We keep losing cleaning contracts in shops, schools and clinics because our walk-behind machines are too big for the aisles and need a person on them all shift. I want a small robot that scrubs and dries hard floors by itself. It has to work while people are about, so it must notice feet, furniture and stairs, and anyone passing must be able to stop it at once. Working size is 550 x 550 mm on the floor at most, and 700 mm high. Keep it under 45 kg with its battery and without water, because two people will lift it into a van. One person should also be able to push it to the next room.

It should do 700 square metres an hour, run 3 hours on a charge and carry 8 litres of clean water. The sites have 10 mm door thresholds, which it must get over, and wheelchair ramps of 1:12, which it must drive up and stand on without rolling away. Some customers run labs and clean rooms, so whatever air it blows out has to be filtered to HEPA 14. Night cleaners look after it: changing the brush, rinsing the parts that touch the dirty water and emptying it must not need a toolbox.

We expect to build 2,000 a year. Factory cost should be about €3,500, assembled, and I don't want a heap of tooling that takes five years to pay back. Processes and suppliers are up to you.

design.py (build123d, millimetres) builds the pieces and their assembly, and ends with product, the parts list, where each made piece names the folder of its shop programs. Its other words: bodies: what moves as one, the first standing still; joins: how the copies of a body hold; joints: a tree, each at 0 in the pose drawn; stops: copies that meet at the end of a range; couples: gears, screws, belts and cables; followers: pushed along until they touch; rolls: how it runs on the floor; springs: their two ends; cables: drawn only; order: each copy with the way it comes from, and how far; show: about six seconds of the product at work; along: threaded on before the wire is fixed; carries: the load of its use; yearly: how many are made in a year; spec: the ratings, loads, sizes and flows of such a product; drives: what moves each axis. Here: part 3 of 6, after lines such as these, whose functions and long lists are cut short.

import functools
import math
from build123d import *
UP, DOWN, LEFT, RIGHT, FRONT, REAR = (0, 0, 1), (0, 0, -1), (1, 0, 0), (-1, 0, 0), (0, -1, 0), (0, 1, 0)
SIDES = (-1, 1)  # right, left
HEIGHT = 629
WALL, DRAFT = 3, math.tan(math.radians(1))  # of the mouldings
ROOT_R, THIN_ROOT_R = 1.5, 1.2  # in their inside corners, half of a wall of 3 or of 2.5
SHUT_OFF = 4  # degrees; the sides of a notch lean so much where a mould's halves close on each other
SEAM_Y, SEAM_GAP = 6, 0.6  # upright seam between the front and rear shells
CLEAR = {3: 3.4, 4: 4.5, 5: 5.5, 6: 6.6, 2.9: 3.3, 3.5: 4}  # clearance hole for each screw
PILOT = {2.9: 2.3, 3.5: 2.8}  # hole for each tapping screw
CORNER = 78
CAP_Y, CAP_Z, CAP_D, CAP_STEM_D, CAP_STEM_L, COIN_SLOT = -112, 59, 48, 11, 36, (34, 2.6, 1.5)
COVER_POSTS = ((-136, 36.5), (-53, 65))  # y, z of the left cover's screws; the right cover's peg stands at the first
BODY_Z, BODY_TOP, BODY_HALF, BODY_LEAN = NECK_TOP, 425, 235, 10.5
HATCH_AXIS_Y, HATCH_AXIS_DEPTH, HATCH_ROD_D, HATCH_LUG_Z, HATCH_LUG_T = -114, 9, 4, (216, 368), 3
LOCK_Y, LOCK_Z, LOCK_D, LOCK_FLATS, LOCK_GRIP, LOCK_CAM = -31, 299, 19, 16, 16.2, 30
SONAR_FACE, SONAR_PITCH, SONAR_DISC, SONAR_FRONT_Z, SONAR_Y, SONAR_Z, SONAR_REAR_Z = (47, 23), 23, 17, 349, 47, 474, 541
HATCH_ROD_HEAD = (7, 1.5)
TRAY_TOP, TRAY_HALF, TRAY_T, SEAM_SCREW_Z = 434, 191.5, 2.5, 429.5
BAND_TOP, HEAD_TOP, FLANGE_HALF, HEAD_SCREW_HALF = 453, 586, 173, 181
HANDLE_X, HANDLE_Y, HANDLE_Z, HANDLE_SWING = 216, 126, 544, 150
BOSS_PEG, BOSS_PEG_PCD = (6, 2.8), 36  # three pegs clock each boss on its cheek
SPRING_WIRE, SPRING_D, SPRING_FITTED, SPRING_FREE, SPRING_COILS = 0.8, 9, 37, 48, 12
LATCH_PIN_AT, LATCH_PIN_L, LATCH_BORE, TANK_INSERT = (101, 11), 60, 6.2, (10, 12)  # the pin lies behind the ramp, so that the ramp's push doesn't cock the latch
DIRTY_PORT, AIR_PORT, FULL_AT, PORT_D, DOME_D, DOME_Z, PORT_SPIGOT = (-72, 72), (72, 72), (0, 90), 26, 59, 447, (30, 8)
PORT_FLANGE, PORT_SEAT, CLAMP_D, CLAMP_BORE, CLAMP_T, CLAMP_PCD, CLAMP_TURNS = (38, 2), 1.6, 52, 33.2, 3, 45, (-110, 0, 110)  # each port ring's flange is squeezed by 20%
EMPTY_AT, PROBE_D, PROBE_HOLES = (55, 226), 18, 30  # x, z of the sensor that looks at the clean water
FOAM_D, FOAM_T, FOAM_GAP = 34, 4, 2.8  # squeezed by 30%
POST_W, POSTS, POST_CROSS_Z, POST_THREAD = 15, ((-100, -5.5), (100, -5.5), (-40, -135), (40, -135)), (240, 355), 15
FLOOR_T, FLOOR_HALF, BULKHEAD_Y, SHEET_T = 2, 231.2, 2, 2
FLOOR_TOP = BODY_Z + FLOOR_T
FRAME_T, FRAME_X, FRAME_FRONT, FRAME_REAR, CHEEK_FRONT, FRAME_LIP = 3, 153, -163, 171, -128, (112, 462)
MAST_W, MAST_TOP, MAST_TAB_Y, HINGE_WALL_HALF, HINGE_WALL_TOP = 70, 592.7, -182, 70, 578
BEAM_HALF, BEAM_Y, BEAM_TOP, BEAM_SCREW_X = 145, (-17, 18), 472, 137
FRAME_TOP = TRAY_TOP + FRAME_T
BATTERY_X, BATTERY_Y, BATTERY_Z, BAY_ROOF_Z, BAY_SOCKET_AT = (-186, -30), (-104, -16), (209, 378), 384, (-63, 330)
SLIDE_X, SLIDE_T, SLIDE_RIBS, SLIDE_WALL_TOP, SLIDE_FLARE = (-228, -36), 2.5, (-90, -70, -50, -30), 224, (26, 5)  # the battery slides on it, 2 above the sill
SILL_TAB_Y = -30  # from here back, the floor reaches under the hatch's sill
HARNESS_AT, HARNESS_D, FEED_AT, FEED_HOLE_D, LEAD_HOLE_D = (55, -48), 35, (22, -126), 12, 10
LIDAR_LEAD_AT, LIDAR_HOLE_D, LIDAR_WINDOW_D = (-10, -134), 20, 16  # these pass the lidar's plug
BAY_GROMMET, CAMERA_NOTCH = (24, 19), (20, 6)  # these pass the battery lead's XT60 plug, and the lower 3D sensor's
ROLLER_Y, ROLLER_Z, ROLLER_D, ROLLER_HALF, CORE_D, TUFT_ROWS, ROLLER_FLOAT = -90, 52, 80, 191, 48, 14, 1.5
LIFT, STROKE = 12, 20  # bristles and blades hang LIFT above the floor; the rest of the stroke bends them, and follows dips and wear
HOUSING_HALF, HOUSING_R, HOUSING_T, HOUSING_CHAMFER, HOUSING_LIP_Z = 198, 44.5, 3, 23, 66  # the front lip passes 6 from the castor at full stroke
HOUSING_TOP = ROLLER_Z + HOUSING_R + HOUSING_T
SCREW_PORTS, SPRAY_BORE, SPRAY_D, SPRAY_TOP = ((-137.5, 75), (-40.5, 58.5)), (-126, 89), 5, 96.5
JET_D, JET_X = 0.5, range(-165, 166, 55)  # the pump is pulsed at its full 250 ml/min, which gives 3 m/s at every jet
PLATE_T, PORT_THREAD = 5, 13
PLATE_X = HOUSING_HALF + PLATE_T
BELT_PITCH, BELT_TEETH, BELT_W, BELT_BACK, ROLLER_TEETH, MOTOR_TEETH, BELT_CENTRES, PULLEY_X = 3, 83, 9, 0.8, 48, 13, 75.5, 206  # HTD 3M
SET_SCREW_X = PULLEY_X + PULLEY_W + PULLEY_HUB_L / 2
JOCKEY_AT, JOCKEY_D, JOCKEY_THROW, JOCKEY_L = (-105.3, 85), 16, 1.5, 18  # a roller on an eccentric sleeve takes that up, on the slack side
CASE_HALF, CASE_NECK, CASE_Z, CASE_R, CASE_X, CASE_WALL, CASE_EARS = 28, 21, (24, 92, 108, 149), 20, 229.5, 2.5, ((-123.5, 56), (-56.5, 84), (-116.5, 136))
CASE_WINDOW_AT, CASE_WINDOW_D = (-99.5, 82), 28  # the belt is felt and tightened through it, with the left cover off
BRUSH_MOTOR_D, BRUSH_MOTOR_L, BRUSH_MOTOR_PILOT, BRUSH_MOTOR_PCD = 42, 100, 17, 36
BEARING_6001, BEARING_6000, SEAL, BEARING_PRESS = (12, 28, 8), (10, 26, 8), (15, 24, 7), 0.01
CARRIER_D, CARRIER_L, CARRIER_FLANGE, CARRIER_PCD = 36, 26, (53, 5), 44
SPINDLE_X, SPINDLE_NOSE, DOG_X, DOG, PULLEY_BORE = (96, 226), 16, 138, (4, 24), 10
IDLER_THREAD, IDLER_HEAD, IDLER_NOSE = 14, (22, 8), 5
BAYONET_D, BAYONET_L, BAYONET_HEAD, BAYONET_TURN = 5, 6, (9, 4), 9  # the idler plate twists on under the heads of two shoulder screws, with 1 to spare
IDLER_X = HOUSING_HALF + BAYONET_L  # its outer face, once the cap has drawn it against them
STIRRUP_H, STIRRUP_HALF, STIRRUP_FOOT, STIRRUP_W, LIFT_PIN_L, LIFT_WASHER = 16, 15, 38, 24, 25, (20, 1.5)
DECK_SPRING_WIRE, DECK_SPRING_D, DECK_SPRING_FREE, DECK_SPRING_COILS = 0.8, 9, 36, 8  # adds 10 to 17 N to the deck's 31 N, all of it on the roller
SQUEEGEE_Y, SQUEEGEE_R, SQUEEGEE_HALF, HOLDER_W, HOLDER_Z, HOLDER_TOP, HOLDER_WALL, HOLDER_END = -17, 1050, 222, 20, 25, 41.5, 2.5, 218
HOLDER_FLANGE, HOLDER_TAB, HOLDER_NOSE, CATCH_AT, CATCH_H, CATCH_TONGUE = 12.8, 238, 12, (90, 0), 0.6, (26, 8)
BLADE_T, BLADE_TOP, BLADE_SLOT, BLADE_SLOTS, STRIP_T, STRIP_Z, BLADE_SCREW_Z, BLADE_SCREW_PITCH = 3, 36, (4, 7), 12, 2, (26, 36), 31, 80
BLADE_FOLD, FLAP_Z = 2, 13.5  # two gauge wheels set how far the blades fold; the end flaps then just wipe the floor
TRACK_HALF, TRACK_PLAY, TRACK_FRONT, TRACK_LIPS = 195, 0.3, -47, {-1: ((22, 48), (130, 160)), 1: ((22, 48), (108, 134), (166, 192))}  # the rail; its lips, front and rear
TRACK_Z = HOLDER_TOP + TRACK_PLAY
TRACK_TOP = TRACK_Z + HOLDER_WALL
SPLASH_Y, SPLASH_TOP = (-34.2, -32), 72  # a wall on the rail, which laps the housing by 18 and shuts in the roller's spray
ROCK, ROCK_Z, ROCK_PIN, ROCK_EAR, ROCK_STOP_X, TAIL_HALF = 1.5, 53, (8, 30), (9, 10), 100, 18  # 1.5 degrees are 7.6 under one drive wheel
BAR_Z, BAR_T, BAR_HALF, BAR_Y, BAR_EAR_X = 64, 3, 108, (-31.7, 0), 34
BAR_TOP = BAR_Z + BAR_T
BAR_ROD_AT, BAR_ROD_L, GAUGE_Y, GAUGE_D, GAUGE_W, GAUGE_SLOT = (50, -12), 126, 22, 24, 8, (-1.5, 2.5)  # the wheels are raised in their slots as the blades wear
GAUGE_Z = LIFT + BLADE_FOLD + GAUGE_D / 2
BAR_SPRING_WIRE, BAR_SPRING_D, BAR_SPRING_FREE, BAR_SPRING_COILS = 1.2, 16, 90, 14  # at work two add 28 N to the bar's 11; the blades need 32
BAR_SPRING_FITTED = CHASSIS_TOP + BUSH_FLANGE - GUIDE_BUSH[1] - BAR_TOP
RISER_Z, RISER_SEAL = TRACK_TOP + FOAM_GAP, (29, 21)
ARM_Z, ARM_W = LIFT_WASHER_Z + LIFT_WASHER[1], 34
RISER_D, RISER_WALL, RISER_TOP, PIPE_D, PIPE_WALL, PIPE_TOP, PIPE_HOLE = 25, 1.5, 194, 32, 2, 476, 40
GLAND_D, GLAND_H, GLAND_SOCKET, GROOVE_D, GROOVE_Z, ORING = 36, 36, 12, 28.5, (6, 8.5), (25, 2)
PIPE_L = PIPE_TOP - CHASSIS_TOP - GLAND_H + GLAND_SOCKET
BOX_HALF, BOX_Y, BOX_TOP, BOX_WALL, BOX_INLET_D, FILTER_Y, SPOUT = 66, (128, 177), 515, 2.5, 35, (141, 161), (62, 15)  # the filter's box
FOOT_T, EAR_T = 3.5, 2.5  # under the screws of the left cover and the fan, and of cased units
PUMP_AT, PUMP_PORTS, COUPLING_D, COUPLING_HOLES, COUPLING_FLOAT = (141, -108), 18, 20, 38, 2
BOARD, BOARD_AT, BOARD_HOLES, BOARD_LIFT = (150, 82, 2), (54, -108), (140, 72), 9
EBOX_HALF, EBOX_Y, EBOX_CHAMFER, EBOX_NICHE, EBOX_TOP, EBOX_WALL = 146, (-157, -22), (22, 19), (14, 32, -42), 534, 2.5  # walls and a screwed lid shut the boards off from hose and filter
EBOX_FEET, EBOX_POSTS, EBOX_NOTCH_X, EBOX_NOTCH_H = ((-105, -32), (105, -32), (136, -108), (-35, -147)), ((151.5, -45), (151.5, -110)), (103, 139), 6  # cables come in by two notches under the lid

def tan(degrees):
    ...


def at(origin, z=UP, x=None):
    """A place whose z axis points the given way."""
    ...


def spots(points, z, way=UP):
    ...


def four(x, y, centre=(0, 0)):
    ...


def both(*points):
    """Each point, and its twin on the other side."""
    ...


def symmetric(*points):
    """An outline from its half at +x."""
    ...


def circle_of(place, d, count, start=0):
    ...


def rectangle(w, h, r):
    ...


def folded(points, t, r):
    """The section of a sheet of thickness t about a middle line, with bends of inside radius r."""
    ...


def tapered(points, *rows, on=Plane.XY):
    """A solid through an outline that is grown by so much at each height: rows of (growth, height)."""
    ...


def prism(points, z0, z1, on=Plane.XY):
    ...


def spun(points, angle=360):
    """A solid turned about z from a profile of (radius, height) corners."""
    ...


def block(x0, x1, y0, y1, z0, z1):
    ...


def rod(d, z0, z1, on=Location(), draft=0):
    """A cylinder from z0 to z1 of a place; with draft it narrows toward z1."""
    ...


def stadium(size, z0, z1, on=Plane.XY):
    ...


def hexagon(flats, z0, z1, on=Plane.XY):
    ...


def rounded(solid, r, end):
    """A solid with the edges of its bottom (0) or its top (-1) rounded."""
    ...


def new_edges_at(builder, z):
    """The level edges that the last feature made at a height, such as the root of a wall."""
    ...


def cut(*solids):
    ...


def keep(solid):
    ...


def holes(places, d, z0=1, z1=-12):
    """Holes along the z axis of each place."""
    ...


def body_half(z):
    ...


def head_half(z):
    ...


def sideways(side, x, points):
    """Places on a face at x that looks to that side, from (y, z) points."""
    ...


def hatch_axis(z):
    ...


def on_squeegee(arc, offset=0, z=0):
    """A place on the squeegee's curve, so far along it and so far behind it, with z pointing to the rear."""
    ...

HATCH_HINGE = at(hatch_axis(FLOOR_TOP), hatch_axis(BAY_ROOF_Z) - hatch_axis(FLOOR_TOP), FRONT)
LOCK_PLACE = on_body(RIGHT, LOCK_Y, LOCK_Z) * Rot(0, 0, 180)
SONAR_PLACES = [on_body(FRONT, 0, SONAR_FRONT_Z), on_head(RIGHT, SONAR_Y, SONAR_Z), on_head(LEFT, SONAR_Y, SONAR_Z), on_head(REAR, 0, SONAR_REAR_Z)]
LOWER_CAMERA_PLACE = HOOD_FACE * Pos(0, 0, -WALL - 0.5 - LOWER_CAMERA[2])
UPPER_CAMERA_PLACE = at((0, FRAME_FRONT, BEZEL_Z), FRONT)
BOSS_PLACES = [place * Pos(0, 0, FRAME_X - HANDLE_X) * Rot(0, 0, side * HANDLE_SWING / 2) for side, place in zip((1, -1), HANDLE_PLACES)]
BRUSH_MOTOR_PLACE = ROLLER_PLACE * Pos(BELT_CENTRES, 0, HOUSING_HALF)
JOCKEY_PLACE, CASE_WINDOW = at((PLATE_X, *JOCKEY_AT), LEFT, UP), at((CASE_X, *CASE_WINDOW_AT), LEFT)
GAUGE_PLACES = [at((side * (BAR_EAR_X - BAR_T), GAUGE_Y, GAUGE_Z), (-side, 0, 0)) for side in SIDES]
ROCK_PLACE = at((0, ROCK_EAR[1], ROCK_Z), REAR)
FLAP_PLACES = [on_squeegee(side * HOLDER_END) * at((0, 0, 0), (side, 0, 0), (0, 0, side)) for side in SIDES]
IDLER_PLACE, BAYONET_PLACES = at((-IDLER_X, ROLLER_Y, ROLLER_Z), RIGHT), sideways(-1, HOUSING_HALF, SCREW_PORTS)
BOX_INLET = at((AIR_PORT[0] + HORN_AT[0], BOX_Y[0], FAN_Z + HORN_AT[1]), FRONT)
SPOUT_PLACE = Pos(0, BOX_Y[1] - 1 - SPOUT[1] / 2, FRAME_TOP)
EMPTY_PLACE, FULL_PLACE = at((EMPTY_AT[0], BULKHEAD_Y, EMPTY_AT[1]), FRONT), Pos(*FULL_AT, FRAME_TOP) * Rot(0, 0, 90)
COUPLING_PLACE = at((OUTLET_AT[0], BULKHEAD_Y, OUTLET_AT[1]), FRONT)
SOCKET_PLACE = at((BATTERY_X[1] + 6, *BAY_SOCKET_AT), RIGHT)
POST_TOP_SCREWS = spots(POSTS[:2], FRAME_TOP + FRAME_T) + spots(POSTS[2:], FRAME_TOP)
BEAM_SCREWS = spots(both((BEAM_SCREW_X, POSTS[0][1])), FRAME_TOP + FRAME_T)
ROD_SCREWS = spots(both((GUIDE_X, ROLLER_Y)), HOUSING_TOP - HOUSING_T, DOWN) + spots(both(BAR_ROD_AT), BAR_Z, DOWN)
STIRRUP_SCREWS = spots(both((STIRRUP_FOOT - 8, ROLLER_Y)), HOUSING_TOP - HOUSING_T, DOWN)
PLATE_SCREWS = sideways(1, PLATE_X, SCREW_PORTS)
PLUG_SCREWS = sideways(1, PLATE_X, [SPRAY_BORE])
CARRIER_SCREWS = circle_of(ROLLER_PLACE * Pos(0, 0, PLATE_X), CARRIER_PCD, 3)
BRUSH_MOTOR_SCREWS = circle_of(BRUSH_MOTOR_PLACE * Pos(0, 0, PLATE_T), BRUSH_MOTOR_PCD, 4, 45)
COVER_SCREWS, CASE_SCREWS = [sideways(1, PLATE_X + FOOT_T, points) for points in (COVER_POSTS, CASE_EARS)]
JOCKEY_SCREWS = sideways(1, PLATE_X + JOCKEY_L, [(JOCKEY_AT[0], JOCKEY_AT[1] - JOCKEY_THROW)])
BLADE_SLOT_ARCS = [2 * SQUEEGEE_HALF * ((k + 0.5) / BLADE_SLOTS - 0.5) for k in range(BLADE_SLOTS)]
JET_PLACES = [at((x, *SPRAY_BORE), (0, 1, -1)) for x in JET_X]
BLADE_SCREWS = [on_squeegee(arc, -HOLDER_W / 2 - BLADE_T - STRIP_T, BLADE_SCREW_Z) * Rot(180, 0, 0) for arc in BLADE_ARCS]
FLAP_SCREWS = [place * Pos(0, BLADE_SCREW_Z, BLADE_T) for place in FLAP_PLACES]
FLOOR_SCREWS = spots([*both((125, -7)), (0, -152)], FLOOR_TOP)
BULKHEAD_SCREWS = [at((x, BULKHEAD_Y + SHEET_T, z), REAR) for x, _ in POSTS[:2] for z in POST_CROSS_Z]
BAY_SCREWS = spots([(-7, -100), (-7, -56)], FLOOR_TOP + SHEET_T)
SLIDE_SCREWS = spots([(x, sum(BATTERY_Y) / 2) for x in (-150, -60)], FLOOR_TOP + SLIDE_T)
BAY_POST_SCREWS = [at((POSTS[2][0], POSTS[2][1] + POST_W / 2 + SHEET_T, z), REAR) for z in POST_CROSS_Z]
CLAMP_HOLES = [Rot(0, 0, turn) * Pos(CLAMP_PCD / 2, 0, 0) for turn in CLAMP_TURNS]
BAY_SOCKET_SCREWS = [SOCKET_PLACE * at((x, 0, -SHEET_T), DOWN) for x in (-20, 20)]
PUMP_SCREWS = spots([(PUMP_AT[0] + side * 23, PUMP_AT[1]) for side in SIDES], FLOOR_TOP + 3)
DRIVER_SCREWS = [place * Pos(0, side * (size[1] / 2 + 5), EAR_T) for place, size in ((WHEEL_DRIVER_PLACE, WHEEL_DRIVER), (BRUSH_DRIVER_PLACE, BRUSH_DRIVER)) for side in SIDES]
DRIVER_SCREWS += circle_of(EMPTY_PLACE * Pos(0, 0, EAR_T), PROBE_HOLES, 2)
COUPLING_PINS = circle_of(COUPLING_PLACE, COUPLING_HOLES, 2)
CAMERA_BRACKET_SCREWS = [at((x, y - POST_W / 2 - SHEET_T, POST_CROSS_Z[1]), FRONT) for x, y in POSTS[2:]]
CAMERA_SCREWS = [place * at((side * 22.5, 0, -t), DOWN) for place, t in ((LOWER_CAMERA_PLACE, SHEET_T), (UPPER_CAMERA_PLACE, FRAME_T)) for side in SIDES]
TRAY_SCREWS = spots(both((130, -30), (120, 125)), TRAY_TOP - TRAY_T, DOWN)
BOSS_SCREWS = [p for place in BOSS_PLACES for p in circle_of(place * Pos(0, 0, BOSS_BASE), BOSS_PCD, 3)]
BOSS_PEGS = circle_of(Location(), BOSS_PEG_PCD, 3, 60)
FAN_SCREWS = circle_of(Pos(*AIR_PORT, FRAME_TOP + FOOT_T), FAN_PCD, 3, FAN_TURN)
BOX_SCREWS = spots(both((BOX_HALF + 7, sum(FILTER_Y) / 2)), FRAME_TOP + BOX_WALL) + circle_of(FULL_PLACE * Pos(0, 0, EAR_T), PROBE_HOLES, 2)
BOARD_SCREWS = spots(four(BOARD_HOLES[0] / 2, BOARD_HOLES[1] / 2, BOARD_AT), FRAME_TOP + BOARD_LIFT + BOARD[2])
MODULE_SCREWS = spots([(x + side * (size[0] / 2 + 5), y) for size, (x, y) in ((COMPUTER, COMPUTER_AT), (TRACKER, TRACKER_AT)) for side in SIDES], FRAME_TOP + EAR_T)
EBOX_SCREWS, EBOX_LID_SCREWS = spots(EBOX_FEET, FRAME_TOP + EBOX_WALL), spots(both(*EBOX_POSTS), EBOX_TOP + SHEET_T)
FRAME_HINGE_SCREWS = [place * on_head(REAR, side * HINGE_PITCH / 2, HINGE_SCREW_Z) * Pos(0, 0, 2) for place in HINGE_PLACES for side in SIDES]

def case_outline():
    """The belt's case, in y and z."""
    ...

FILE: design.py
def make_floor():
    """The body's white underside, which roofs the lidar slot."""
    r, rear, tab = FLOOR_HALF - CORNER, SEAM_Y - 0.5, 0.5 - BODY_HALF
    with BuildPart() as floor:
        add(prism([(FLOOR_HALF, -FLOOR_HALF, r), (FLOOR_HALF, rear, 2), (tab, rear, 2), (tab, SILL_TAB_Y, 1), (-FLOOR_HALF, SILL_TAB_Y), (-FLOOR_HALF, -FLOOR_HALF, r)], BODY_Z, FLOOR_TOP))
        cut(*[prism(rectangle(POST_W + 0.6, POST_W + 0.6, 0.5), 1, -4, place) for place in spots(POSTS, FLOOR_TOP)])
        for point, d in (((0, SQUEEGEE_Y), PIPE_HOLE), (HARNESS_AT, HARNESS_D), (FEED_AT, LEAD_HOLE_D), (LIDAR_LEAD_AT, LIDAR_HOLE_D), (tuple(hatch_axis(FLOOR_TOP - 1))[:2], HATCH_ROD_D + 0.6)):
            holes(spots([point], FLOOR_TOP), d, 1, -4)
        holes(FLOOR_SCREWS, CLEAR[3.5])
        holes(BAY_SCREWS + SLIDE_SCREWS + PUMP_SCREWS, 3)
    return floor.part


def make_battery_slide():
    """Ribs with ramped ends carry the battery right to the sill; two flared walls lead it to its socket."""
    (x0, x1), t, (run, flare), top = SLIDE_X, SLIDE_T, SLIDE_FLARE, FLOOR_TOP + SLIDE_T
    front, rear, mouth = BATTERY_Y[0] - 0.5 - t / 2, BATTERY_Y[1] + 0.5 + t / 2, BATTERY_X[0] - 4  # the hatch's hinge lies beyond the front wall's mouth
    walls = [folded([(x1, front), (mouth + run, front), (mouth, front - flare)], t - 0.3, 10), folded([(x1, rear), (x0 + run + 1, rear), (x0 + 1, rear + flare)], t - 0.3, 10)]
    plan = [(x1, front - t / 2), (x1, rear + t / 2), (x0 + run + 4, rear + t / 2), (x0, rear + flare + 2), (x0, SLIDE_RIBS[0] - 3, 2), (mouth - 1, BATTERY_Y[0] + 4), (mouth - 1, front - flare - 2), (mouth + run + 3, front - t / 2)]
    ramp = [(x0 - 1, top), (x0 - 1, BATTERY_Z[0] - 2.5), (x0 + 8, BATTERY_Z[0], 8), (x1, BATTERY_Z[0]), (x1, top)]
    with BuildPart() as slide:
        add(block(x0 - 5, x1 + 5, front - flare - 5, rear + flare + 5, FLOOR_TOP, top))
        add([tapered(wall, (0, top), (-0.2, SLIDE_WALL_TOP)) for wall in walls])
        fillet(new_edges_at(slide, top), THIN_ROOT_R)
        add([tapered(rectangle(x1 - x0 - 1, t, 1), (0, top), (-0.1, BATTERY_Z[0]), on=Pos((x0 + x1) / 2, y, 0)) & prism(ramp, 0, 200, Plane.XZ) for y in SLIDE_RIBS])
        fillet(new_edges_at(slide, top), THIN_ROOT_R)
        keep(tapered(plan, (0, FLOOR_TOP), (-0.25, SLIDE_WALL_TOP)))
        holes(SLIDE_SCREWS, CLEAR[3])
    return slide.part


def make_bulkhead():
    """Parts the tank from the electrics. Its right flange is the hatch's stop, and the lock's catch."""
    t, lean = SHEET_T, math.cos(math.radians(BODY_LEAN))
    inset, z0, z1 = (LOCK_GRIP + t) / lean, FLOOR_TOP + 0.5, BODY_TOP - 5
    y, depth = BULKHEAD_Y + t / 2 - LOCK_Y, t / 2 - LOCK_GRIP
    tongue = symmetric((FLANGE_HALF - 3, z1), (FLANGE_HALF - 3, TRAY_TOP - TRAY_T - 0.5, 2))  # keeps the exhaust behind it
    with BuildPart() as bulkhead:
        add(prism([(inset - body_half(z0), z0), (body_half(z0) - 5, z0, 3), (body_half(z1) - 5, z1, 3), *tongue, (inset - body_half(z1), z1)], -BULKHEAD_Y, -BULKHEAD_Y - t, Plane.XZ))
        add(prism(folded([(y, depth - 8), (y, depth), (y - 14, depth)], t, t), -70, 70, LOCK_PLACE * Plane.XZ.location))
        holes(BULKHEAD_SCREWS, CLEAR[4])
        holes(DRIVER_SCREWS + COUPLING_PINS, 3)
        holes([COUPLING_PLACE], COUPLING_D + 2 * COUPLING_FLOAT)
        holes([EMPTY_PLACE], PROBE_D + 4)
    return bulkhead.part


def make_battery_bracket():
    """Carries the battery's socket; its roof carries the hatch's hinge rod, and a flange ties it to a front post."""
    t, x = SHEET_T, SOCKET_PLACE.position.X + SHEET_T / 2
    pivot = hatch_axis(BAY_ROOF_Z + t / 2)
    end, front, rear = pivot.X - 4.6, HATCH_AXIS_Y - 6, -38
    with BuildPart() as bracket:
        add(prism(folded([(4, FLOOR_TOP + t / 2), (x, FLOOR_TOP + t / 2), (x, pivot.Z), (end, pivot.Z)], t, t), -front, -rear, Plane.XZ))
        keep(prism([(10, front), (10, rear), (-70, rear, 20), (end, front + 18, 4), (end, front, 4)], 0, HEIGHT))
        y = POSTS[2][1] + POST_W / 2 + t / 2
        add(prism(folded([(x, front + 4), (x, y), (POSTS[2][0] - POST_W / 2, y)], t, t), POST_CROSS_Z[0] - 8, POST_CROSS_Z[1] + 8))
        holes([Pos(pivot)], HATCH_ROD_D + 0.6, 2, -2)
        holes(BAY_POST_SCREWS, CLEAR[4], 1, -3)
        holes(BAY_SCREWS, CLEAR[3])
        holes(BAY_SOCKET_SCREWS, CLEAR[3])
        holes([SOCKET_PLACE], BAY_GROMMET[0])
    return bracket.part


def make_hatch_rod():
    top = (BAY_ROOF_Z + SHEET_T - FLOOR_TOP) / Plane(HATCH_HINGE).z_dir.Z + 0.7
    with BuildPart() as pin:
        add(rod(HATCH_ROD_D, -FLOOR_T, top))
        add(rod(HATCH_ROD_HEAD[0], top, top + HATCH_ROD_HEAD[1]))
    return pin.part


def make_sensor_bracket():
    t, y = SHEET_T, POSTS[2][1] - POST_W / 2 - SHEET_T / 2
    low, high = [(LOWER_CAMERA_PLACE * Pos(0, along, -t / 2)).position for along in (-13, 7)]
    with BuildPart() as bracket:
        add(prism(folded([(y, POST_CROSS_Z[1] - 8), (y, low.Z), (low.Y, low.Z), (high.Y, high.Z)], t, t), -48, 48, Plane.YZ))
        holes(CAMERA_BRACKET_SCREWS, CLEAR[4])
        holes(CAMERA_SCREWS[:2], CLEAR[3], 1, -3)
        cut(prism(symmetric((CAMERA_NOTCH[0] / 2, -CAMERA_NOTCH[1], 3), (CAMERA_NOTCH[0] / 2, 12)), 1, -3, LOWER_CAMERA_PLACE))
    return bracket.part


def make_head_frame():
    """A pan on the posts. Its cheeks carry the handle, its mast the upper 3D sensor and the lid's magnet, and its rear wall the lid's hinges."""
    t, mid, (lip, lip_top), half = FRAME_T, TRAY_TOP + FRAME_T / 2, FRAME_LIP, HINGE_WALL_HALF
    edge, front, rear, mast, wall = FRAME_X - 2 * t, FRAME_FRONT + 2 * t, HANDLE_Y, FRAME_FRONT + t / 2, lambda z: (head_half(z) - WALL - t / 2, z)
    cheek = [(CHEEK_FRONT, TRAY_TOP - 1), (rear, TRAY_TOP - 1), (rear, 470, 30), (HANDLE_Y + 27, 515, 30), (HANDLE_Y + 27, HANDLE_Z + 27, 24), (HANDLE_Y - 22, HANDLE_Z + 27, 24), (-15, 495, 20), (CHEEK_FRONT, lip_top, 8)]
    face = symmetric((lip, TRAY_TOP - 1), (lip, lip_top, 6), (MAST_W / 2, lip_top, 10), (MAST_W / 2, HEIGHT))
    with BuildPart() as frame:
        add(prism(symmetric((123, front, 8), (edge, -135, 8), (edge, 137, 10), (114, 163, 20), (90, FRAME_REAR, 20)), TRAY_TOP, FRAME_TOP))
        channel = folded(symmetric((FRAME_X - t / 2, 580), (FRAME_X - t / 2, mid)), t, t)
        add(prism(channel, -200, 200, Plane.XZ) & prism(cheek, -200, 200, Plane.YZ))
        add(prism(folded([(front + 4, mid), (mast, mid), (mast, MAST_TOP - t / 2), (MAST_TAB_Y, MAST_TOP - t / 2)], t, t), -200, 200, Plane.YZ) & prism(face, 0, 200, Plane.XZ))
        add(prism(folded([(FRAME_REAR - 4, mid), wall(mid), wall(HINGE_WALL_TOP)], t, t), -half, half, Plane.YZ))
        holes([place for side in SIDES for place in sideways(side, FRAME_X, [(SONAR_Y, SONAR_Z)])], 30, 1, -4)
        cut(stadium((SONAR_FACE[0] + 11, SONAR_FACE[1] + 9), 0, -8, SONAR_PLACES[3]))
        holes(FRAME_HINGE_SCREWS, 4)
        holes([UPPER_CAMERA_PLACE], 16, 1, -4)
        holes(CAMERA_SCREWS[2:], CLEAR[3], 1, -4)
        holes(BOSS_SCREWS, CLEAR[5], 0, -8)
        holes(BOSS_PLACES, 5.2, 1, -4)
        holes([place * peg for place in BOSS_PLACES for peg in BOSS_PEGS], BOSS_PEG[0] + 0.1, 1, -4)
        holes(POST_TOP_SCREWS, CLEAR[6])
        holes(BEAM_SCREWS, 5)
        holes(FAN_SCREWS + BOX_SCREWS + MODULE_SCREWS + TRAY_SCREWS + EBOX_SCREWS, 3)
        holes(BOARD_SCREWS, 4.2, 0, -15)  # clinch standoffs
        cut(stadium([size + 1 for size in SPOUT], 1, -4, SPOUT_PLACE))
        for point, d in (((0, SQUEEGEE_Y), PIPE_HOLE), (HARNESS_AT, HARNESS_D), (DIRTY_PORT, DOME_D + 3), (AIR_PORT, DOME_D + 3), (FULL_AT, PROBE_D + 4)):
            holes(spots([point], FRAME_TOP), d, 1, -4)
    return frame.part


def make_cross_beam():
    """Takes the cheeks' load to the rear posts when the robot is heaved by its handle."""
    t, (front, rear) = FRAME_T, BEAM_Y
    with BuildPart() as beam:
        add(prism(folded([(front, FRAME_TOP + t / 2), (rear - t / 2, FRAME_TOP + t / 2), (rear - t / 2, BEAM_TOP)], t, t), -BEAM_HALF, BEAM_HALF, Plane.YZ))
        holes([Pos(0, SQUEEGEE_Y, FRAME_TOP + t)], PIPE_HOLE + 7)
        holes(POST_TOP_SCREWS[:2], CLEAR[6])
        holes(BEAM_SCREWS, CLEAR[5])
    return beam.part



def make_housing(drilled=True):
    """An extruded hood over the roller, with a spray channel and two screw ports."""
    t, c = HOUSING_T, HOUSING_CHAMFER
    front, rear, roof = ROLLER_Y - HOUSING_R - t / 2, ROLLER_Y + HOUSING_R + t / 2, HOUSING_TOP - t / 2
    wall = [(front, HOUSING_LIP_Z), (front, roof - c), (front + c, roof), (rear - c, roof), (rear, roof - c), (rear, SCREW_PORTS[1][1] - 4.5)]
    ends = lambda points: [place for side in SIDES for place in sideways(side, HOUSING_HALF, points)]
    y, z = SPRAY_BORE
    with BuildPart() as housing:
        add(prism(folded(wall, t, 2), -HOUSING_HALF, HOUSING_HALF, Plane.YZ))
        add(prism([(y - 5.5, z - 10), (y + 11, SPRAY_TOP - 1), (y + 11, SPRAY_TOP), (y - 5.5, SPRAY_TOP, 2)], -HOUSING_HALF, HOUSING_HALF, Plane.YZ))
        add([rod(9, 0, -2 * HOUSING_HALF, place) for place in sideways(1, HOUSING_HALF, SCREW_PORTS)])
        holes(sideways(1, HOUSING_HALF, SCREW_PORTS), 3.3, 0, -2 * HOUSING_HALF)
        holes(sideways(1, HOUSING_HALF, [SPRAY_BORE]), SPRAY_D, 0, -2 * HOUSING_HALF)
        if not drilled:
            return housing.part
        holes(ends(SCREW_PORTS), 4, 0, -PORT_THREAD)
        holes(ends([SPRAY_BORE]), 6, 0, -PORT_THREAD)
        holes(JET_PLACES, JET_D, 0, 5)
        holes([Pos(*FEED_AT, SPRAY_TOP)], 5, 0, z - SPRAY_TOP)  # M5 for the barb
        holes(ROD_SCREWS[:2], CLEAR[6], 1, -4)
        holes(STIRRUP_SCREWS, CLEAR[4], 1, -4)
        holes([Pos(0, ROLLER_Y, HOUSING_TOP)], 13, 1, -4)  # the lift pin's head goes through here
    return housing.part


def keyhole(screw):
    """A slot from a bayonet screw's shoulder to a hole that passes its head, one twist further round the roller's axis."""
    home = Pos(0, ROLLER_Y, ROLLER_Z)
    seat, entry = screw.position, (home * Rot(BAYONET_TURN, 0, 0) * home.inverse() * screw).position
    w, slot = BAYONET_D + 0.3, at((seat + entry) / 2, RIGHT, entry - seat)
    return [stadium(((entry - seat).length + w, w), 0, BAYONET_L + 1, slot), rod(BAYONET_HEAD[0] + 0.6, 0, BAYONET_L + 1, at(entry, RIGHT))]


def make_idler_plate():
    """With the cover off, it twists free by the axle's knurled head, and the roller follows it through the skirt's arch."""
    shape = [(-144, 28, 6), (-64, 28, 5), (-58, 52, 3), (-31.5, 52, 5), (-31.5, 72, 8), (-112, 99, 30), (-137, 89, 8), (-151, 70, 10)]
    with BuildPart() as plate:
        add(prism(shape, -IDLER_X, PLATE_T - IDLER_X, Plane.YZ))
        cut(*[solid for screw in BAYONET_PLACES for solid in keyhole(screw)])
        holes([IDLER_PLACE], IDLER_THREAD)
        holes(sideways(-1, IDLER_X, COVER_POSTS[:1]), 7)
        holes(sideways(-1, IDLER_X, [(CAP_Y, CAP_Z)]), 5)  # clinch stud for the cap
    return plate.part


def make_drive_plate():
    front, rear, low, step = SCREW_PORTS[0][0] - 6.5, SCREW_PORTS[1][0] + 7, CASE_Z[0], ROLLER_Y + CASE_HALF  # the squeegee's end lies behind the step
    back, ear, top = ROLLER_Y + CASE_NECK + 2, CASE_EARS[2][0] - 6.5, CASE_Z[-1] + 1
    tower = [(back, CASE_Z[2] + 4, 6), (back, top, 8), (ear, top, 8), (ear, HOUSING_TOP, 3)]
    shape = [(front, low, 8), (step, low, CASE_R), (step, ROLLER_Z, 3), (rear, ROLLER_Z, 3), (rear, 72, 10), (-52, HOUSING_TOP, 6), *tower, (-134, HOUSING_TOP, 6), (front, 86, 10)]
    with BuildPart() as plate:
        add(prism(shape, HOUSING_HALF, PLATE_X, Plane.YZ))
        holes(sideways(1, PLATE_X, [(ROLLER_Y, ROLLER_Z)]), 24)
        holes([BRUSH_MOTOR_PLACE * Pos(0, 0, PLATE_T)], BRUSH_MOTOR_PILOT + 0.2)
        holes(PLATE_SCREWS + CARRIER_SCREWS + BRUSH_MOTOR_SCREWS, CLEAR[4])
        holes(PLUG_SCREWS, CLEAR[6])
        holes(COVER_SCREWS + CASE_SCREWS, 4)
        holes(JOCKEY_SCREWS, 5, 0, -JOCKEY_L - PLATE_T)
    return plate.part


def case_taper(inset):
    """The outside of the belt's case, or with an inset its inside."""
    cup = tapered(case_outline(), (-inset, PLATE_X), (-inset - (CASE_X - inset - PLATE_X) * DRAFT, CASE_X - inset), on=Plane.YZ)
    return cup.fillet(4 - inset, cup.edges().group_by(Axis.X)[-1])


def make_belt_case():
    """Shuts the belt in against the drive plate, on which it is bedded in sealant."""
    with BuildPart() as case:
        add(case_taper(0))
        add([tapered(rectangle(15, 11, 5), (0, -FOOT_T), (-0.06, 0), on=place * Pos(math.copysign(2, ROLLER_Y - y), 0, 0)) for place, (y, _) in zip(CASE_SCREWS, CASE_EARS)])
        cut(case_taper(CASE_WALL))
        holes([CASE_WINDOW], CASE_WINDOW_D, 1, -CASE_WALL - 1)
        holes(CASE_SCREWS, CLEAR[4], 0, -FOOT_T)
    return case.part


def carrier_profile():
    """Outside and bore of the bearing carrier, from its flange at z = 0 inward."""
    (flange, t), (_, seat, wide), (_, seal, thick) = CARRIER_FLANGE, BEARING_6001, SEAL
    seat -= BEARING_PRESS
    outside = [(flange / 2, 0), (flange / 2, -t), (CARRIER_D / 2, -t), (CARRIER_D / 2, 1 - CARRIER_L), (CARRIER_D / 2 - 1, -CARRIER_L)]
    bore = [(seat / 2 + 0.5, 0), (seat / 2, -0.5), (seat / 2, -2 * wide), (seal / 2 + 0.5, -2 * wide), (seal / 2, -2 * wide - 0.5), (seal / 2, -2 * wide - 0.5 - thick), (8.5, -2 * wide - 0.5 - thick), (8.5, -CARRIER_L)]
    return outside, bore


def make_carrier():
    outside, bore = carrier_profile()
    with BuildPart() as carrier:
        add(spun(outside + bore[::-1]))
        holes(circle_of(Location(), CARRIER_PCD, 3), 4, 0, -CARRIER_FLANGE[1])
    return carrier.part


def spindle_profile():
    """The spindle, from the pulley's end; z is the robot's x."""
    (z0, z1), seat, nose = SPINDLE_X, (BEARING_6001[0] + BEARING_PRESS) / 2, SEAL[0] / 2
    pulley, shoulder = PULLEY_BORE / 2 - 0.01, HOUSING_HALF - 2 * BEARING_6001[2]
    return [(pulley - 0.5, z1), (pulley, z1 - 0.5), (pulley, PULLEY_X), (seat - 0.4, PULLEY_X), (seat, PULLEY_X - 0.4), (seat, shoulder), (nose - 0.5, shoulder), (nose, shoulder - 1), (nose, z0 + SPINDLE_NOSE), (1.5, z0)]


def make_spindle():
    with BuildPart() as spindle:
        add(spun([(0, SPINDLE_X[1]), *spindle_profile(), (0, SPINDLE_X[0])]))
        cut(rod(20, HOUSING_HALF, HOUSING_HALF + 1.1).cut(rod(11.5, 0, 250)))  # DIN 471 12 x 1 groove
        cut(block(PULLEY_BORE / 2 - 0.5, 9, -9, 9, SET_SCREW_X - 3, SET_SCREW_X + 3))  # flat for the set screw
        holes([at((0, 0, DOG_X), LEFT)], DOG[0] - 0.02, -9, 9)
    return spindle.part


def idler_profile():
    """The idler axle, from its tip; z = 0 is under the head."""
    pin, thread, (head, high) = BEARING_6000[0] / 2 - 0.015, IDLER_THREAD / 2, IDLER_HEAD
    shoulder = ROLLER_HALF - IDLER_X
    tip = shoulder - BEARING_6000[2] - IDLER_NOSE
    return [(pin - 2.5, tip), (pin, tip + IDLER_NOSE), (pin, shoulder), (6.2, shoulder), (6.2, -8.8), (thread, -8), (thread, 0), (head / 2 - 0.5, 0), (head / 2, 0.5), (head / 2, high - 0.5), (head / 2 - 0.5, high)]


def make_idler_axle():
    profile = idler_profile()
    with BuildPart() as axle:
        add(spun([(0, profile[0][1]), *profile, (0, profile[-1][1])]))
        cut(rod(IDLER_THREAD + 1, 0, -1.6).cut(rod(12.4, 1, -2)))  # thread relief
    return axle.part


def make_stirrup():
    t = SHEET_T
    with BuildPart() as stirrup:
        add(prism(folded(symmetric((STIRRUP_FOOT, t / 2), (STIRRUP_HALF, t / 2), (STIRRUP_HALF, STIRRUP_H - t / 2)), t, t), -STIRRUP_W / 2, STIRRUP_W / 2, Plane.XZ))
        holes([Pos(0, 0, STIRRUP_H)], 6.4)
        holes(spots(both((STIRRUP_FOOT - 8, 0)), t), CLEAR[4])
    return stirrup.part



def make_squeegee_bar():
    """An ear in the middle is folded down for the rail's pivot, and one on each side for a gauge wheel. Its front edge backs the rail's splash wall."""
    t, (front, rear), outer, half, (tab, face) = BAR_T, BAR_Y, BAR_EAR_X, GAUGE_D / 2 - 2, ROCK_EAR
    root, mid, (down, up) = outer - 2 * t - 3, BAR_Z + t / 2, GAUGE_SLOT
    plan = symmetric((BAR_HALF, front, 4), (BAR_HALF, -14, 6), (BAR_ROD_AT[0] + 12, rear, 10), (outer + 6, rear, 10), (root, rear + 7, 3), (root, GAUGE_Y + half))
    with BuildPart() as bar:
        add(prism(plan, BAR_Z, BAR_TOP))
        cut(prism(symmetric((tab + 3, rear, 1.4), (tab + 3, GAUGE_Y + half + 1)), BAR_Z, BAR_TOP))
        add(prism(folded([(rear - 1, mid), (face - t / 2, mid), (face - t / 2, ROCK_Z - 7)], t, t), -tab, tab, Plane.YZ))
        for side in SIDES:
            ear = folded([(side * (root - 2), mid), (side * (outer - t / 2), mid), (side * (outer - t / 2), GAUGE_Z - 7)], t, t)
            add(prism(ear, -GAUGE_Y - half, -GAUGE_Y + half, Plane.XZ))
        holes([Pos(0, SQUEEGEE_Y, BAR_TOP)], RISER_D + 0.2)
        cut(block(-6, 6, front, SQUEEGEE_Y, BAR_Z, BAR_TOP))  # the riser stands too near the edge for a web
        holes(ROD_SCREWS[2:], CLEAR[6])
        holes([ROCK_PLACE], 6.1, 1, -t - 1)
        cut(*[stadium((up - down + 5.2, 5.2), 1, -t - 1, at(place.position + Vector(0, 0, (up + down) / 2), Plane(place).z_dir, UP)) for place in GAUGE_PLACES])
    return bar.part


def riser_profile():
    """The lead-in on its upper end, which finds the gland."""
    return [(RISER_D / 2 - 1, RISER_TOP - RISER_Z), (RISER_D / 2, RISER_TOP - RISER_Z - 3)]


def make_riser():
    """Welded into the bar. Its lower end presses into a foam seal on the rail."""
    r = RISER_D / 2
    with BuildPart() as riser:
        add(spun([(r, 0), (r - RISER_WALL, 0), (r - RISER_WALL, RISER_TOP - RISER_Z), *riser_profile()]))
    return riser.part


def make_lift_arm():
    """Welded round the riser. It lies on the actuator's washer, and leaves it when the squeegee lands."""
    with BuildPart() as arm:
        add(prism(symmetric((ARM_W / 2, SQUEEGEE_Y + ARM_W / 2, ARM_W / 2 - 1), (ARM_W / 2, ROLLER_Y - 13, 12)), ARM_Z, ARM_Z + BAR_T))
        holes([Pos(0, SQUEEGEE_Y, ARM_Z + BAR_T)], RISER_D + 0.2)
        holes([Pos(0, ROLLER_Y, ARM_Z + BAR_T)], 13)
    return arm.part


def gland_bore():
    """From the pipe's socket down to the funnel."""
    bore, socket = RISER_D / 2 + 0.2, PIPE_D / 2 + 0.05
    return [(socket + 0.5, GLAND_H), (socket, GLAND_H - 0.5), (socket, GLAND_H - GLAND_SOCKET), (bore, GLAND_H - GLAND_SOCKET), (bore, 4), (bore + 3, 0)]


def make_gland():
    """Glued on the suction pipe. It only stands on the chassis, so it follows the riser that slides in it."""
    with BuildPart() as gland:
        add(spun([*gland_bore(), (GLAND_D / 2, 0), (GLAND_D / 2, GLAND_H)]))
        cut(rod(GROOVE_D, *GROOVE_Z))
    return gland.part


def make_suction_pipe():
    """Rigid, so that it is pushed on the riser, and pulled off it, from inside the head."""
    return ring(PIPE_D, PIPE_D - 2 * PIPE_WALL, 0, PIPE_L)


def squeegee_band(profile, half=SQUEEGEE_HALF):
    """A section of (offset behind the middle, height) corners, swept along the squeegee's curve."""
    turn = math.degrees(half / SQUEEGEE_R)
    return Pos(0, SQUEEGEE_Y - SQUEEGEE_R, 0) * Rot(0, 0, 90 - turn) * spun([(SQUEEGEE_R + offset, *rest) for offset, *rest in profile], 2 * turn)


def squeegee_patch(arcs, offsets, z0, z1):
    """A drafted patch of the squeegee's curve, between two arcs and two offsets, that narrows from z0 to z1."""
    def face(inset, z):
        (a, b), (near, far) = [(min(pair) + inset, max(pair) - inset) for pair in (arcs, offsets)]
        front, rear = [[on_squeegee(arc, offset, z).position for arc in (a, (a + b) / 2, b)] for offset in (near, far)]
        return Face(Wire([Edge.make_three_point_arc(*front), Edge.make_line(front[2], rear[2]), Edge.make_three_point_arc(*rear[::-1]), Edge.make_line(rear[0], front[0])]))
    return loft([face(0, z0), face(abs(z1 - z0) * DRAFT, z1)], ruled=True, mode=Mode.PRIVATE).solid()


def along_squeegee(arc, offset, z):
    """An upright place on the squeegee's curve, with x along it."""
    return on_squeegee(arc, offset, z) * at((0, 0, 0), FRONT)


def track_windows(z0=TRACK_TOP, z1=HOLDER_TOP - HOLDER_WALL):
    """The steel that forms the tops of the rail's lips comes down through these."""
    return [squeegee_patch([side * arc for arc in arcs], (way * (HOLDER_W / 2 + 0.2), way * (HOLDER_FLANGE + 0.5)), z0, z1)
            for way, lips in TRACK_LIPS.items() for arcs in lips for side in SIDES]


def rib_root(a, b):
    """The section of the two fillets at the foot of a wall that stands on the rail, from a to b."""
    r, z = THIN_ROOT_R, TRACK_TOP
    return [(a - r - 0.02, z), (a, z, r), (a + 0.02, z + r), (b - 0.02, z + r), (b, z, r), (b + r + 0.02, z), (b + r + 0.02, z - 1), (a - r - 0.02, z - 1)]

def make_squeegee_rail(drilled=True):
    """Lips under its two walls carry the holder's flange, and a tongue clicks into its top. The box behind it rocks on the pivot, until a gusset meets the bar."""
    t, inner, lip, (front, rear), (long, wide) = HOLDER_WALL, HOLDER_FLANGE + 0.4, HOLDER_TOP - HOLDER_WALL, SPLASH_Y, CATCH_TONGUE
    first, last, stop = ROCK_EAR[1] + 0.3, ROCK_EAR[1] + ROCK_PIN[1] - 0.3, BAR_Z - (ROCK_STOP_X + 1) * tan(ROCK)
    sunk = lambda plan, z0, z1: tapered(plan, (0, z0), (-abs(z1 - z0) * DRAFT * 0.6, z1))
    gusset = [(0, TRACK_TOP), (0, stop), (7, stop), (22, TRACK_TOP)]
    r, top = THIN_ROOT_R, squeegee_patch((-TRACK_HALF, TRACK_HALF), (0.2 - inner - t, inner), TRACK_TOP, ROCK_Z)
    tongue, bump = along_squeegee(*CATCH_AT, TRACK_Z), TRACK_PLAY + CATCH_H
    with BuildPart() as rail:
        add(squeegee_patch((-TRACK_HALF, TRACK_HALF), (-inner - t, inner + t), TRACK_Z, TRACK_TOP))
        add(sunk(symmetric((90, front), (90, front + 6)), TRACK_Z, TRACK_TOP))
        cut(block(-250, 250, -100, TRACK_FRONT, TRACK_Z, TRACK_TOP))  # clear of the bristles
        add(sunk(symmetric((TAIL_HALF, -6), (TAIL_HALF, last, 1)), TRACK_Z, TRACK_TOP))
        add(sunk(symmetric((TRACK_HALF - 3, front + 0.02), (TRACK_HALF - 3, rear)), TRACK_TOP, SPLASH_TOP))
        add([prism(rib_root(front + 0.02, rear), side * (TAIL_HALF - 1), side * (TRACK_HALF - 3.1), Plane.YZ) & top for side in SIDES])
        box = sunk(symmetric((TAIL_HALF - 0.03, rear - 1), (TAIL_HALF - 0.03, last - 0.03, 1)), TRACK_TOP, ROCK_Z + 7)
        box = box.fuse(prism(rib_root(0.03 - TAIL_HALF, TAIL_HALF - 0.03), 0.5 - rear, 2, Plane.XZ))
        add(box.cut(*[rounded(sunk(symmetric((TAIL_HALF - t + 0.1, a, 1.5), (TAIL_HALF - t + 0.1, b, 1.5)), ROCK_Z + 7, TRACK_TOP), r, 0) for a, b in ((front - 2, first), (first + 3, last - 3))]))
        add([sunk(rectangle(2.2, 22, 0), TRACK_TOP, stop).moved(Pos(side * ROCK_STOP_X, rear + 10, 0)) & prism([(rear - 1 + y, z) for y, z in gusset], -150, 150, Plane.YZ) for side in SIDES])
        ribs = [(side * (TAIL_HALF - t / 2), t / 2, ROCK_Z + 7) for side in SIDES] + [(side * ROCK_STOP_X, 1.1, stop - 0.5) for side in SIDES]
        add([sunk(symmetric((half + r + 0.5, rear - 0.5), (half - 0.5, rear + r + 0.5)), TRACK_TOP, z).moved(Pos(x, 0, 0)) for x, half, z in ribs])  # haunches, where these meet the splash wall
        add([prism(rib_root(side * ROCK_STOP_X - 1.1, side * ROCK_STOP_X + 1.1), 0.5 - rear, -rear - 19, Plane.XZ) for side in SIDES])
        for way, lips in TRACK_LIPS.items():
            end = TRACK_HALF if way > 0 else lips[-1][1] + 3
            add(squeegee_patch((-end, end), (way * inner, way * (inner + t)), TRACK_Z, lip - t))
            haunch = squeegee_band([(way * (inner - r), TRACK_Z), (way * (inner - r), TRACK_Z + 1), (way * (inner + 1), TRACK_Z + 1), (way * (inner + 1), TRACK_Z - r - 1)], end - 0.5)
            add(haunch.cut(block(-RISER_SEAL[1] / 2, RISER_SEAL[1] / 2, -100, 100, 0, 100)))
            add([squeegee_patch([side * arc for arc in (a + 0.3, b - 0.3)], (way * (HOLDER_W / 2 + 0.5), way * (inner + 1)), lip, lip - t) for a, b in lips for side in SIDES])
        cut(*track_windows(), *track_windows(TRACK_TOP + r, TRACK_TOP))
        holes([Pos(0, SQUEEGEE_Y, TRACK_TOP)], RISER_SEAL[1], 0, -t)
        cut(tongue * block(3 - long, 4.5, -wide / 2 - 1.5, wide / 2 + 1.5, 0, t).cut(block(-long, 3, -wide / 2, wide / 2, 0, t)))
        add(tongue * prism(symmetric((2.5, 0), (0.7, -bump)), -wide / 2 + 0.5, wide / 2 - 0.5, Plane.XZ))
        if drilled:
            holes([ROCK_PLACE], ROCK_PIN[0] + 0.1, 0, ROCK_PIN[1])
    return rail.part


def past_ends(inset, lean):
    """What lies beyond both ends of the holder, from so far inside them."""
    return [place * prism([(0, -inset - lean * HOLDER_TOP), (0, 20), (2 * HOLDER_TOP, 20), (2 * HOLDER_TOP, lean * HOLDER_TOP - inset)], -20, 20, Plane.YZ) for place in FLAP_PLACES]


def make_squeegee_holder(drilled=True):
    """Its flange has a tapered nose at the left end, and at the right end a lug that stops on the rail and a tab for the fingers."""
    w, t, under, flange = HOLDER_W / 2, HOLDER_WALL, HOLDER_TOP - HOLDER_WALL, HOLDER_FLANGE
    mouth, nose, notch = Pos(0, SQUEEGEE_Y, under), along_squeegee(HOLDER_END, 0, under), along_squeegee(*CATCH_AT, HOLDER_TOP)
    with BuildPart() as holder:
        add(squeegee_band(symmetric((w - 0.1, HOLDER_Z), (w + 0.05, under), (flange, under), (flange, HOLDER_TOP - 0.9), (flange - 0.9, HOLDER_TOP))))
        cut(*past_ends(0, DRAFT / 2))
        cut(*[prism([(1, side * (w + 0.1)), (1, side * 20), (-HOLDER_NOSE, side * 20), (-HOLDER_NOSE, side * (flange + 0.2))], 0, t, nose) for side in SIDES])
        cut(nose * prism([(1, t - 1.2), (1, t), (-4, t)], -20, 20, Plane.XZ))
        add(squeegee_patch((-TRACK_HALF - 12, -TRACK_HALF - 0.1), (w, flange + t), under, HOLDER_TOP))
        add(squeegee_patch((-HOLDER_TAB, 1 - HOLDER_END), (-w, w), under, HOLDER_TOP))
        add([squeegee_patch((-HOLDER_TAB, t - HOLDER_TAB), (-w, w), under, z) for z in (HOLDER_TOP + 3, under - 4)])
        cut(squeegee_band(symmetric((w - t + 0.15, HOLDER_Z), (w - t, under - THIN_ROOT_R), (w - t - THIN_ROOT_R, under))).cut(*past_ends(t, -DRAFT / 2)))
        add([tapered(rectangle(5.6, 7, 1), (0.15, t / 2), (0, HOLDER_Z - under), on=place * at((0, under, -4), REAR)) for place in FLAP_PLACES])  # for the flaps' screws
        cut(prism(rectangle(RISER_D - 3, HOLDER_W - 2 * t - 0.4, 6), -t, 2 * t, mouth))
        cut(notch * prism(symmetric((2.3, 0), (0.7, -CATCH_H - 0.2)), -CATCH_TONGUE[1] / 2, CATCH_TONGUE[1] / 2, Plane.XZ))
        if drilled:
            holes(BLADE_SCREWS, CLEAR[4], 0, -35)
            holes(FLAP_SCREWS, PILOT[2.9], 0, -12)
    return holder.part


def make_end_flap():
    """Shuts the chamber between the blades, so that the air comes in by the front blade's slots."""
    with BuildPart() as flap:
        add(block(-HOLDER_W / 2, HOLDER_W / 2, FLAP_Z, BLADE_TOP, 0, BLADE_T))
        holes([Pos(0, BLADE_SCREW_Z, BLADE_T)], CLEAR[2.9])
    return flap.part


def curved_strip(offset, t, z0, z1, hole=CLEAR[4]):
    with BuildPart() as strip:
        add(squeegee_band([(offset, z0), (offset + t, z0), (offset + t, z1), (offset, z1)]))
        holes(BLADE_SCREWS, hole, 1, -35)
    return strip.part


def make_front_blade():
    """Slotted, to let the water in."""
    wide, high = BLADE_SLOT
    with BuildPart() as blade:
        add(curved_strip(-HOLDER_W / 2 - BLADE_T, BLADE_T, LIFT, BLADE_TOP))
        cut(*[on_squeegee(arc, 0, LIFT) * block(-wide / 2, wide / 2, -high, 1, -20, 0) for arc in BLADE_SLOT_ARCS])
    return blade.part


def make_rear_blade():
    return curved_strip(HOLDER_W / 2, BLADE_T, LIFT, BLADE_TOP)


def make_front_strip():
    return curved_strip(-HOLDER_W / 2 - BLADE_T - STRIP_T, STRIP_T, *STRIP_Z)


def make_rear_strip():
    """Tapped for the blades' screws, which only squeeze rubber: 0.5 N m."""
    return curved_strip(HOLDER_W / 2 + BLADE_T, STRIP_T, *STRIP_Z, 4)



def ring(outer, inner, z0, z1):
    with BuildPart() as piece:
        add(rod(outer, z0, z1))
        cut(rod(inner, z0, z1))
    return piece.part


def make_foam_ring():
    return ring(FOAM_D, PORT_D, 0, FOAM_T)


def make_riser_seal():
    return ring(*RISER_SEAL, 0, FOAM_T)


def make_port_clamp():
    """A horseshoe that slides on to a port ring's neck, and is screwed up against its flange."""
    with BuildPart() as clamp:
        add(rod(CLAMP_D, 0, CLAMP_T))
        cut(stadium((CLAMP_D + CLAMP_BORE, CLAMP_BORE), 0, CLAMP_T, Pos(-CLAMP_D / 2, 0, 0)))
        fillet(clamp.edges().filter_by(Axis.Z).group_by(Axis.X)[0], 1.5)
        holes(CLAMP_HOLES, 3, 0, CLAMP_T)
    return clamp.part


def box_taper(inset, z0, z1):
    """The filter box's outside, or with an inset its inside."""
    plan = symmetric((BOX_HALF, BOX_Y[0], 5), (BOX_HALF, BOX_Y[1], 5))
    return tapered(plan, *[((z - BOX_INLET.position.Z) * DRAFT * 0.6 - inset, z) for z in (z0, z1)])


def make_filter_box():
    """Takes all of the fan's air through the filter, and leads it down through the frame and the tray: it leaves by the dark seam over the tank."""
    t, floor, foot = BOX_WALL, FRAME_TOP + BOX_WALL, TRAY_TOP - TRAY_T - FRAME_TOP
    rib = lambda side, y: tapered(rectangle(7, 2.4, 0.75), (0, floor), (-0.65, BOX_TOP - 4), on=Pos(side * (BOX_HALF - t - 1.5), y, 0))
    with BuildPart() as box:
        add(box_taper(0, FRAME_TOP, BOX_TOP))
        cut(box_taper(t, floor, BOX_TOP))
        add([rib(side, y) for side in SIDES for y in (FILTER_Y[0] - 1.3, FILTER_Y[1] + 1.3)])
        fillet(box.edges(Select.NEW).filter_by(lambda edge: edge.length > BOX_INLET_D), THIN_ROOT_R)
        fillet(box.edges().filter_by_position(Axis.Z, floor - 0.01, floor + 0.01), THIN_ROOT_R)
        add(prism(rectangle(2 * BOX_HALF + 26, 14, 6), FRAME_TOP, floor, Pos(0, sum(FILTER_Y) / 2, 0)))
        add(tapered(rectangle(*SPOUT, 7), (0, 0), (-0.1, foot), on=SPOUT_PLACE))
        cut(tapered(rectangle(*SPOUT, 7), (-2.1, foot), (-2, t + THIN_ROOT_R), on=SPOUT_PLACE))
        cut(rod(BOX_INLET_D, 1, -t - 1, BOX_INLET))
        holes(BOX_SCREWS[:2], CLEAR[3])
    return box.part


def ebox_outline():
    """The electronics box at its foot. A niche in its rear wall lets the suction pipe be drawn."""
    (front, rear), (dx, dy), (inner, outer, niche) = EBOX_Y, EBOX_CHAMFER, EBOX_NICHE
    return symmetric((EBOX_HALF - dx, front, 5), (EBOX_HALF, front + dy, 5), (EBOX_HALF, rear, 5), (outer, rear, 5), (inner, niche, 3))


def ebox_taper(inset, z0, z1):
    return tapered(ebox_outline(), *[((z - FRAME_TOP) * DRAFT * 0.6 - inset, z) for z in (z0, z1)])


def ebox_notches():
    rear, (x0, x1), low = EBOX_Y[1], EBOX_NOTCH_X, EBOX_TOP - EBOX_NOTCH_H
    lean = EBOX_NOTCH_H / 2 * tan(SHUT_OFF)
    return [prism([(side * x, z) for x, z in ((x0 - lean, EBOX_TOP), (x0 + lean, low), (x1 - lean, low), (x1 + lean, EBOX_TOP))], -rear + 4, -250, Plane.XZ) for side in SIDES]


def make_electronics_box():
    """Stands on the head frame, bedded in sealant."""
    t, floor = EBOX_WALL, FRAME_TOP + EBOX_WALL
    with BuildPart() as box:
        add(ebox_taper(0, FRAME_TOP, EBOX_TOP))
        cut(ebox_taper(t, FRAME_TOP, EBOX_TOP))
        add([prism(rectangle(12, 12, 3), 0, -t, place).fuse(prism(rectangle(12, 12, 0), 0, -t, place * Pos(*toward))) & ebox_taper(1, FRAME_TOP, floor)
             for place, toward in zip(EBOX_SCREWS, ((0, 3), (0, 3), (3, 0), (0, -3)))])
        add([tapered(rectangle(11, 6.4, 3), (0, -SHEET_T), (-0.15, -SHEET_T - 11), on=place * Pos(-math.copysign(2.2, place.position.X), 0, 0)).cut(ebox_taper(t, FRAME_TOP, EBOX_TOP)) for place in EBOX_LID_SCREWS])
        holes(EBOX_LID_SCREWS, PILOT[2.9], 0, -SHEET_T - 9)
        cut(*ebox_notches())
        holes(EBOX_SCREWS, CLEAR[3], 0, -t)
    return box.part


def make_electronics_lid():
    """Laps the box all round, so that drips fall outside it."""
    (front, rear), (dx, dy), (inner, outer, niche), half = EBOX_Y, EBOX_CHAMFER, EBOX_NICHE, EBOX_POSTS[0][0] + 5
    with BuildPart() as lid:
        add(prism(symmetric((EBOX_HALF - dx + 1, front - 2, 6), (half, front + dy + 6, 8), (half, rear + 8, 6), (outer + 5, rear + 8, 6), (inner - 1, niche + 2, 3)), EBOX_TOP, EBOX_TOP + SHEET_T))
        holes(EBOX_LID_SCREWS, CLEAR[2.9])
    return lid.part


def make_spring():
    return ring(SPRING_D, SPRING_D - 2 * SPRING_WIRE, 0, SPRING_FITTED)


def make_deck_spring():
    return ring(DECK_SPRING_D, DECK_SPRING_D - 2 * DECK_SPRING_WIRE, 0, LIFT_PIN_L - SHEET_T)


def make_bar_spring():
    return ring(BAR_SPRING_D, BAR_SPRING_D - 2 * BAR_SPRING_WIRE, 0, BAR_SPRING_FITTED)


def make_power_board():
    with BuildPart() as board:
        add(prism(rectangle(*BOARD[:2], 3), 0, BOARD[2]))
        holes(spots(four(BOARD_HOLES[0] / 2, BOARD_HOLES[1] / 2), BOARD[2]), 3.2)
    return board.part


# Bought parts, to their catalogue sizes

@functools.cache
def make_screw(name):
    """ISO7380 button head, ISO4762 cap head or a pan-head tapping screw."""
    kind, size = name.split()
    d, length = map(float, size.lstrip("M").split("x"))
    head, high = {"ISO7380": (10.5 if d == 6 else 1.9 * d, 0.55 * d), "ISO4762": (1.5 * d + 1, d), "TAPPING": (1.9 * d, 0.83 * d)}[kind]
    crown = [(head / 2, high - 0.4), (head / 2 - 0.4, high)] if kind == "ISO4762" else [(head / 2, high * 0.75, high * 0.6), (0.38 * d, high)]
    tip = [(0.1 * d, -length), (d / 2, 0.8 * d - length)] if kind == "TAPPING" else [(0.38 * d, -length), (d / 2, 0.12 * d - length)]
    with BuildPart() as screw:
        add(spun([(0, -length), *tip, (d / 2, 0), (head / 2, 0), *crown, (0, high)]))
        if kind == "TAPPING":
            cut(block(-d / 3, d / 3, -0.35, 0.35, high / 2, high), block(-0.35, 0.35, -d / 3, d / 3, high / 2, high))
        else:
            cut(hexagon(0.62 * d, high * 0.4, high))
    return screw.part


def make_nut(d, flats, high):
    with BuildPart() as nut:
        add(hexagon(flats, 0, high))
        cut(rod(d, 0, high))
    return nut.part


def make_lock_nut(d, flats, high, total):
    """ISO 10511, with its nylon collar."""
    with BuildPart() as nut:
        add([hexagon(flats, 0, high), rod(flats - 0.5, high, total, draft=0.33)])
        cut(rod(d, 0, total))
    return nut.part


def make_clinch_nut(d):
    shank, body = d / 2 + 0.7, {4: 7.9, 5: 8.7}[d] / 2
    with BuildPart() as nut:
        add(spun([(d / 2, -0.9), (shank, -0.9), (shank, 0), (body, 0), (body, 2), (d / 2, 2)]))
    return nut.part


def make_pin(d, z0, z1):
    with BuildPart() as pin:
        add(rod(d, z0, z1))
    return pin.part


def make_shoulder_screw(length, d=6, thread=(5, 9.5), head=(10, 4.5)):
    (m, deep), (wide, high) = thread, head
    with BuildPart() as screw:
        add(spun([(0, -deep), (m / 2, -deep), (m / 2, 0), (d / 2, 0), (d / 2, length), (wide / 2, length), (wide / 2, length + high), (0, length + high)]))
        cut(hexagon(d / 2, length + 0.45 * high, length + high))
    return screw.part


def make_tank_insert():
    d, length = TANK_INSERT
    return ring(d, 5, -length, 0)


def make_bearing_ring(size, outer):
    bore, outside, wide = size
    split = bore + 0.32 * (outside - bore)
    return ring(outside, split + 0.4, 0, wide) if outer else ring(split, bore, 0, wide)


def make_circlip():
    with BuildPart() as clip:
        add(ring(15, 11.5, 0, 1))
        add([rod(3.2, 0, 1, Pos(7.4, side * 2.6, 0)) for side in SIDES])
        cut(block(0, 10, -1, 1, 0, 1), *[rod(1.7, 0, 1, Pos(7.4, side * 2.6, 0)) for side in SIDES])
    return clip.part


def make_o_ring():
    with BuildPart() as o_ring:
        Torus((ORING[0] + ORING[1]) / 2, ORING[1] / 2)
    return o_ring.part


def make_grommet(hole, bore, panel):
    r, lip = hole / 2, hole / 2 + min(1.5, hole / 15)
    with BuildPart() as grommet:
        add(spun([(bore / 2, 2), (lip + 1.5, 2, 1), (lip + 1.5, 0), (r, 0), (r, -panel), (lip, -panel), (lip, -panel - 2, 0.8), (bore / 2, -panel - 2)]))
    return grommet.part
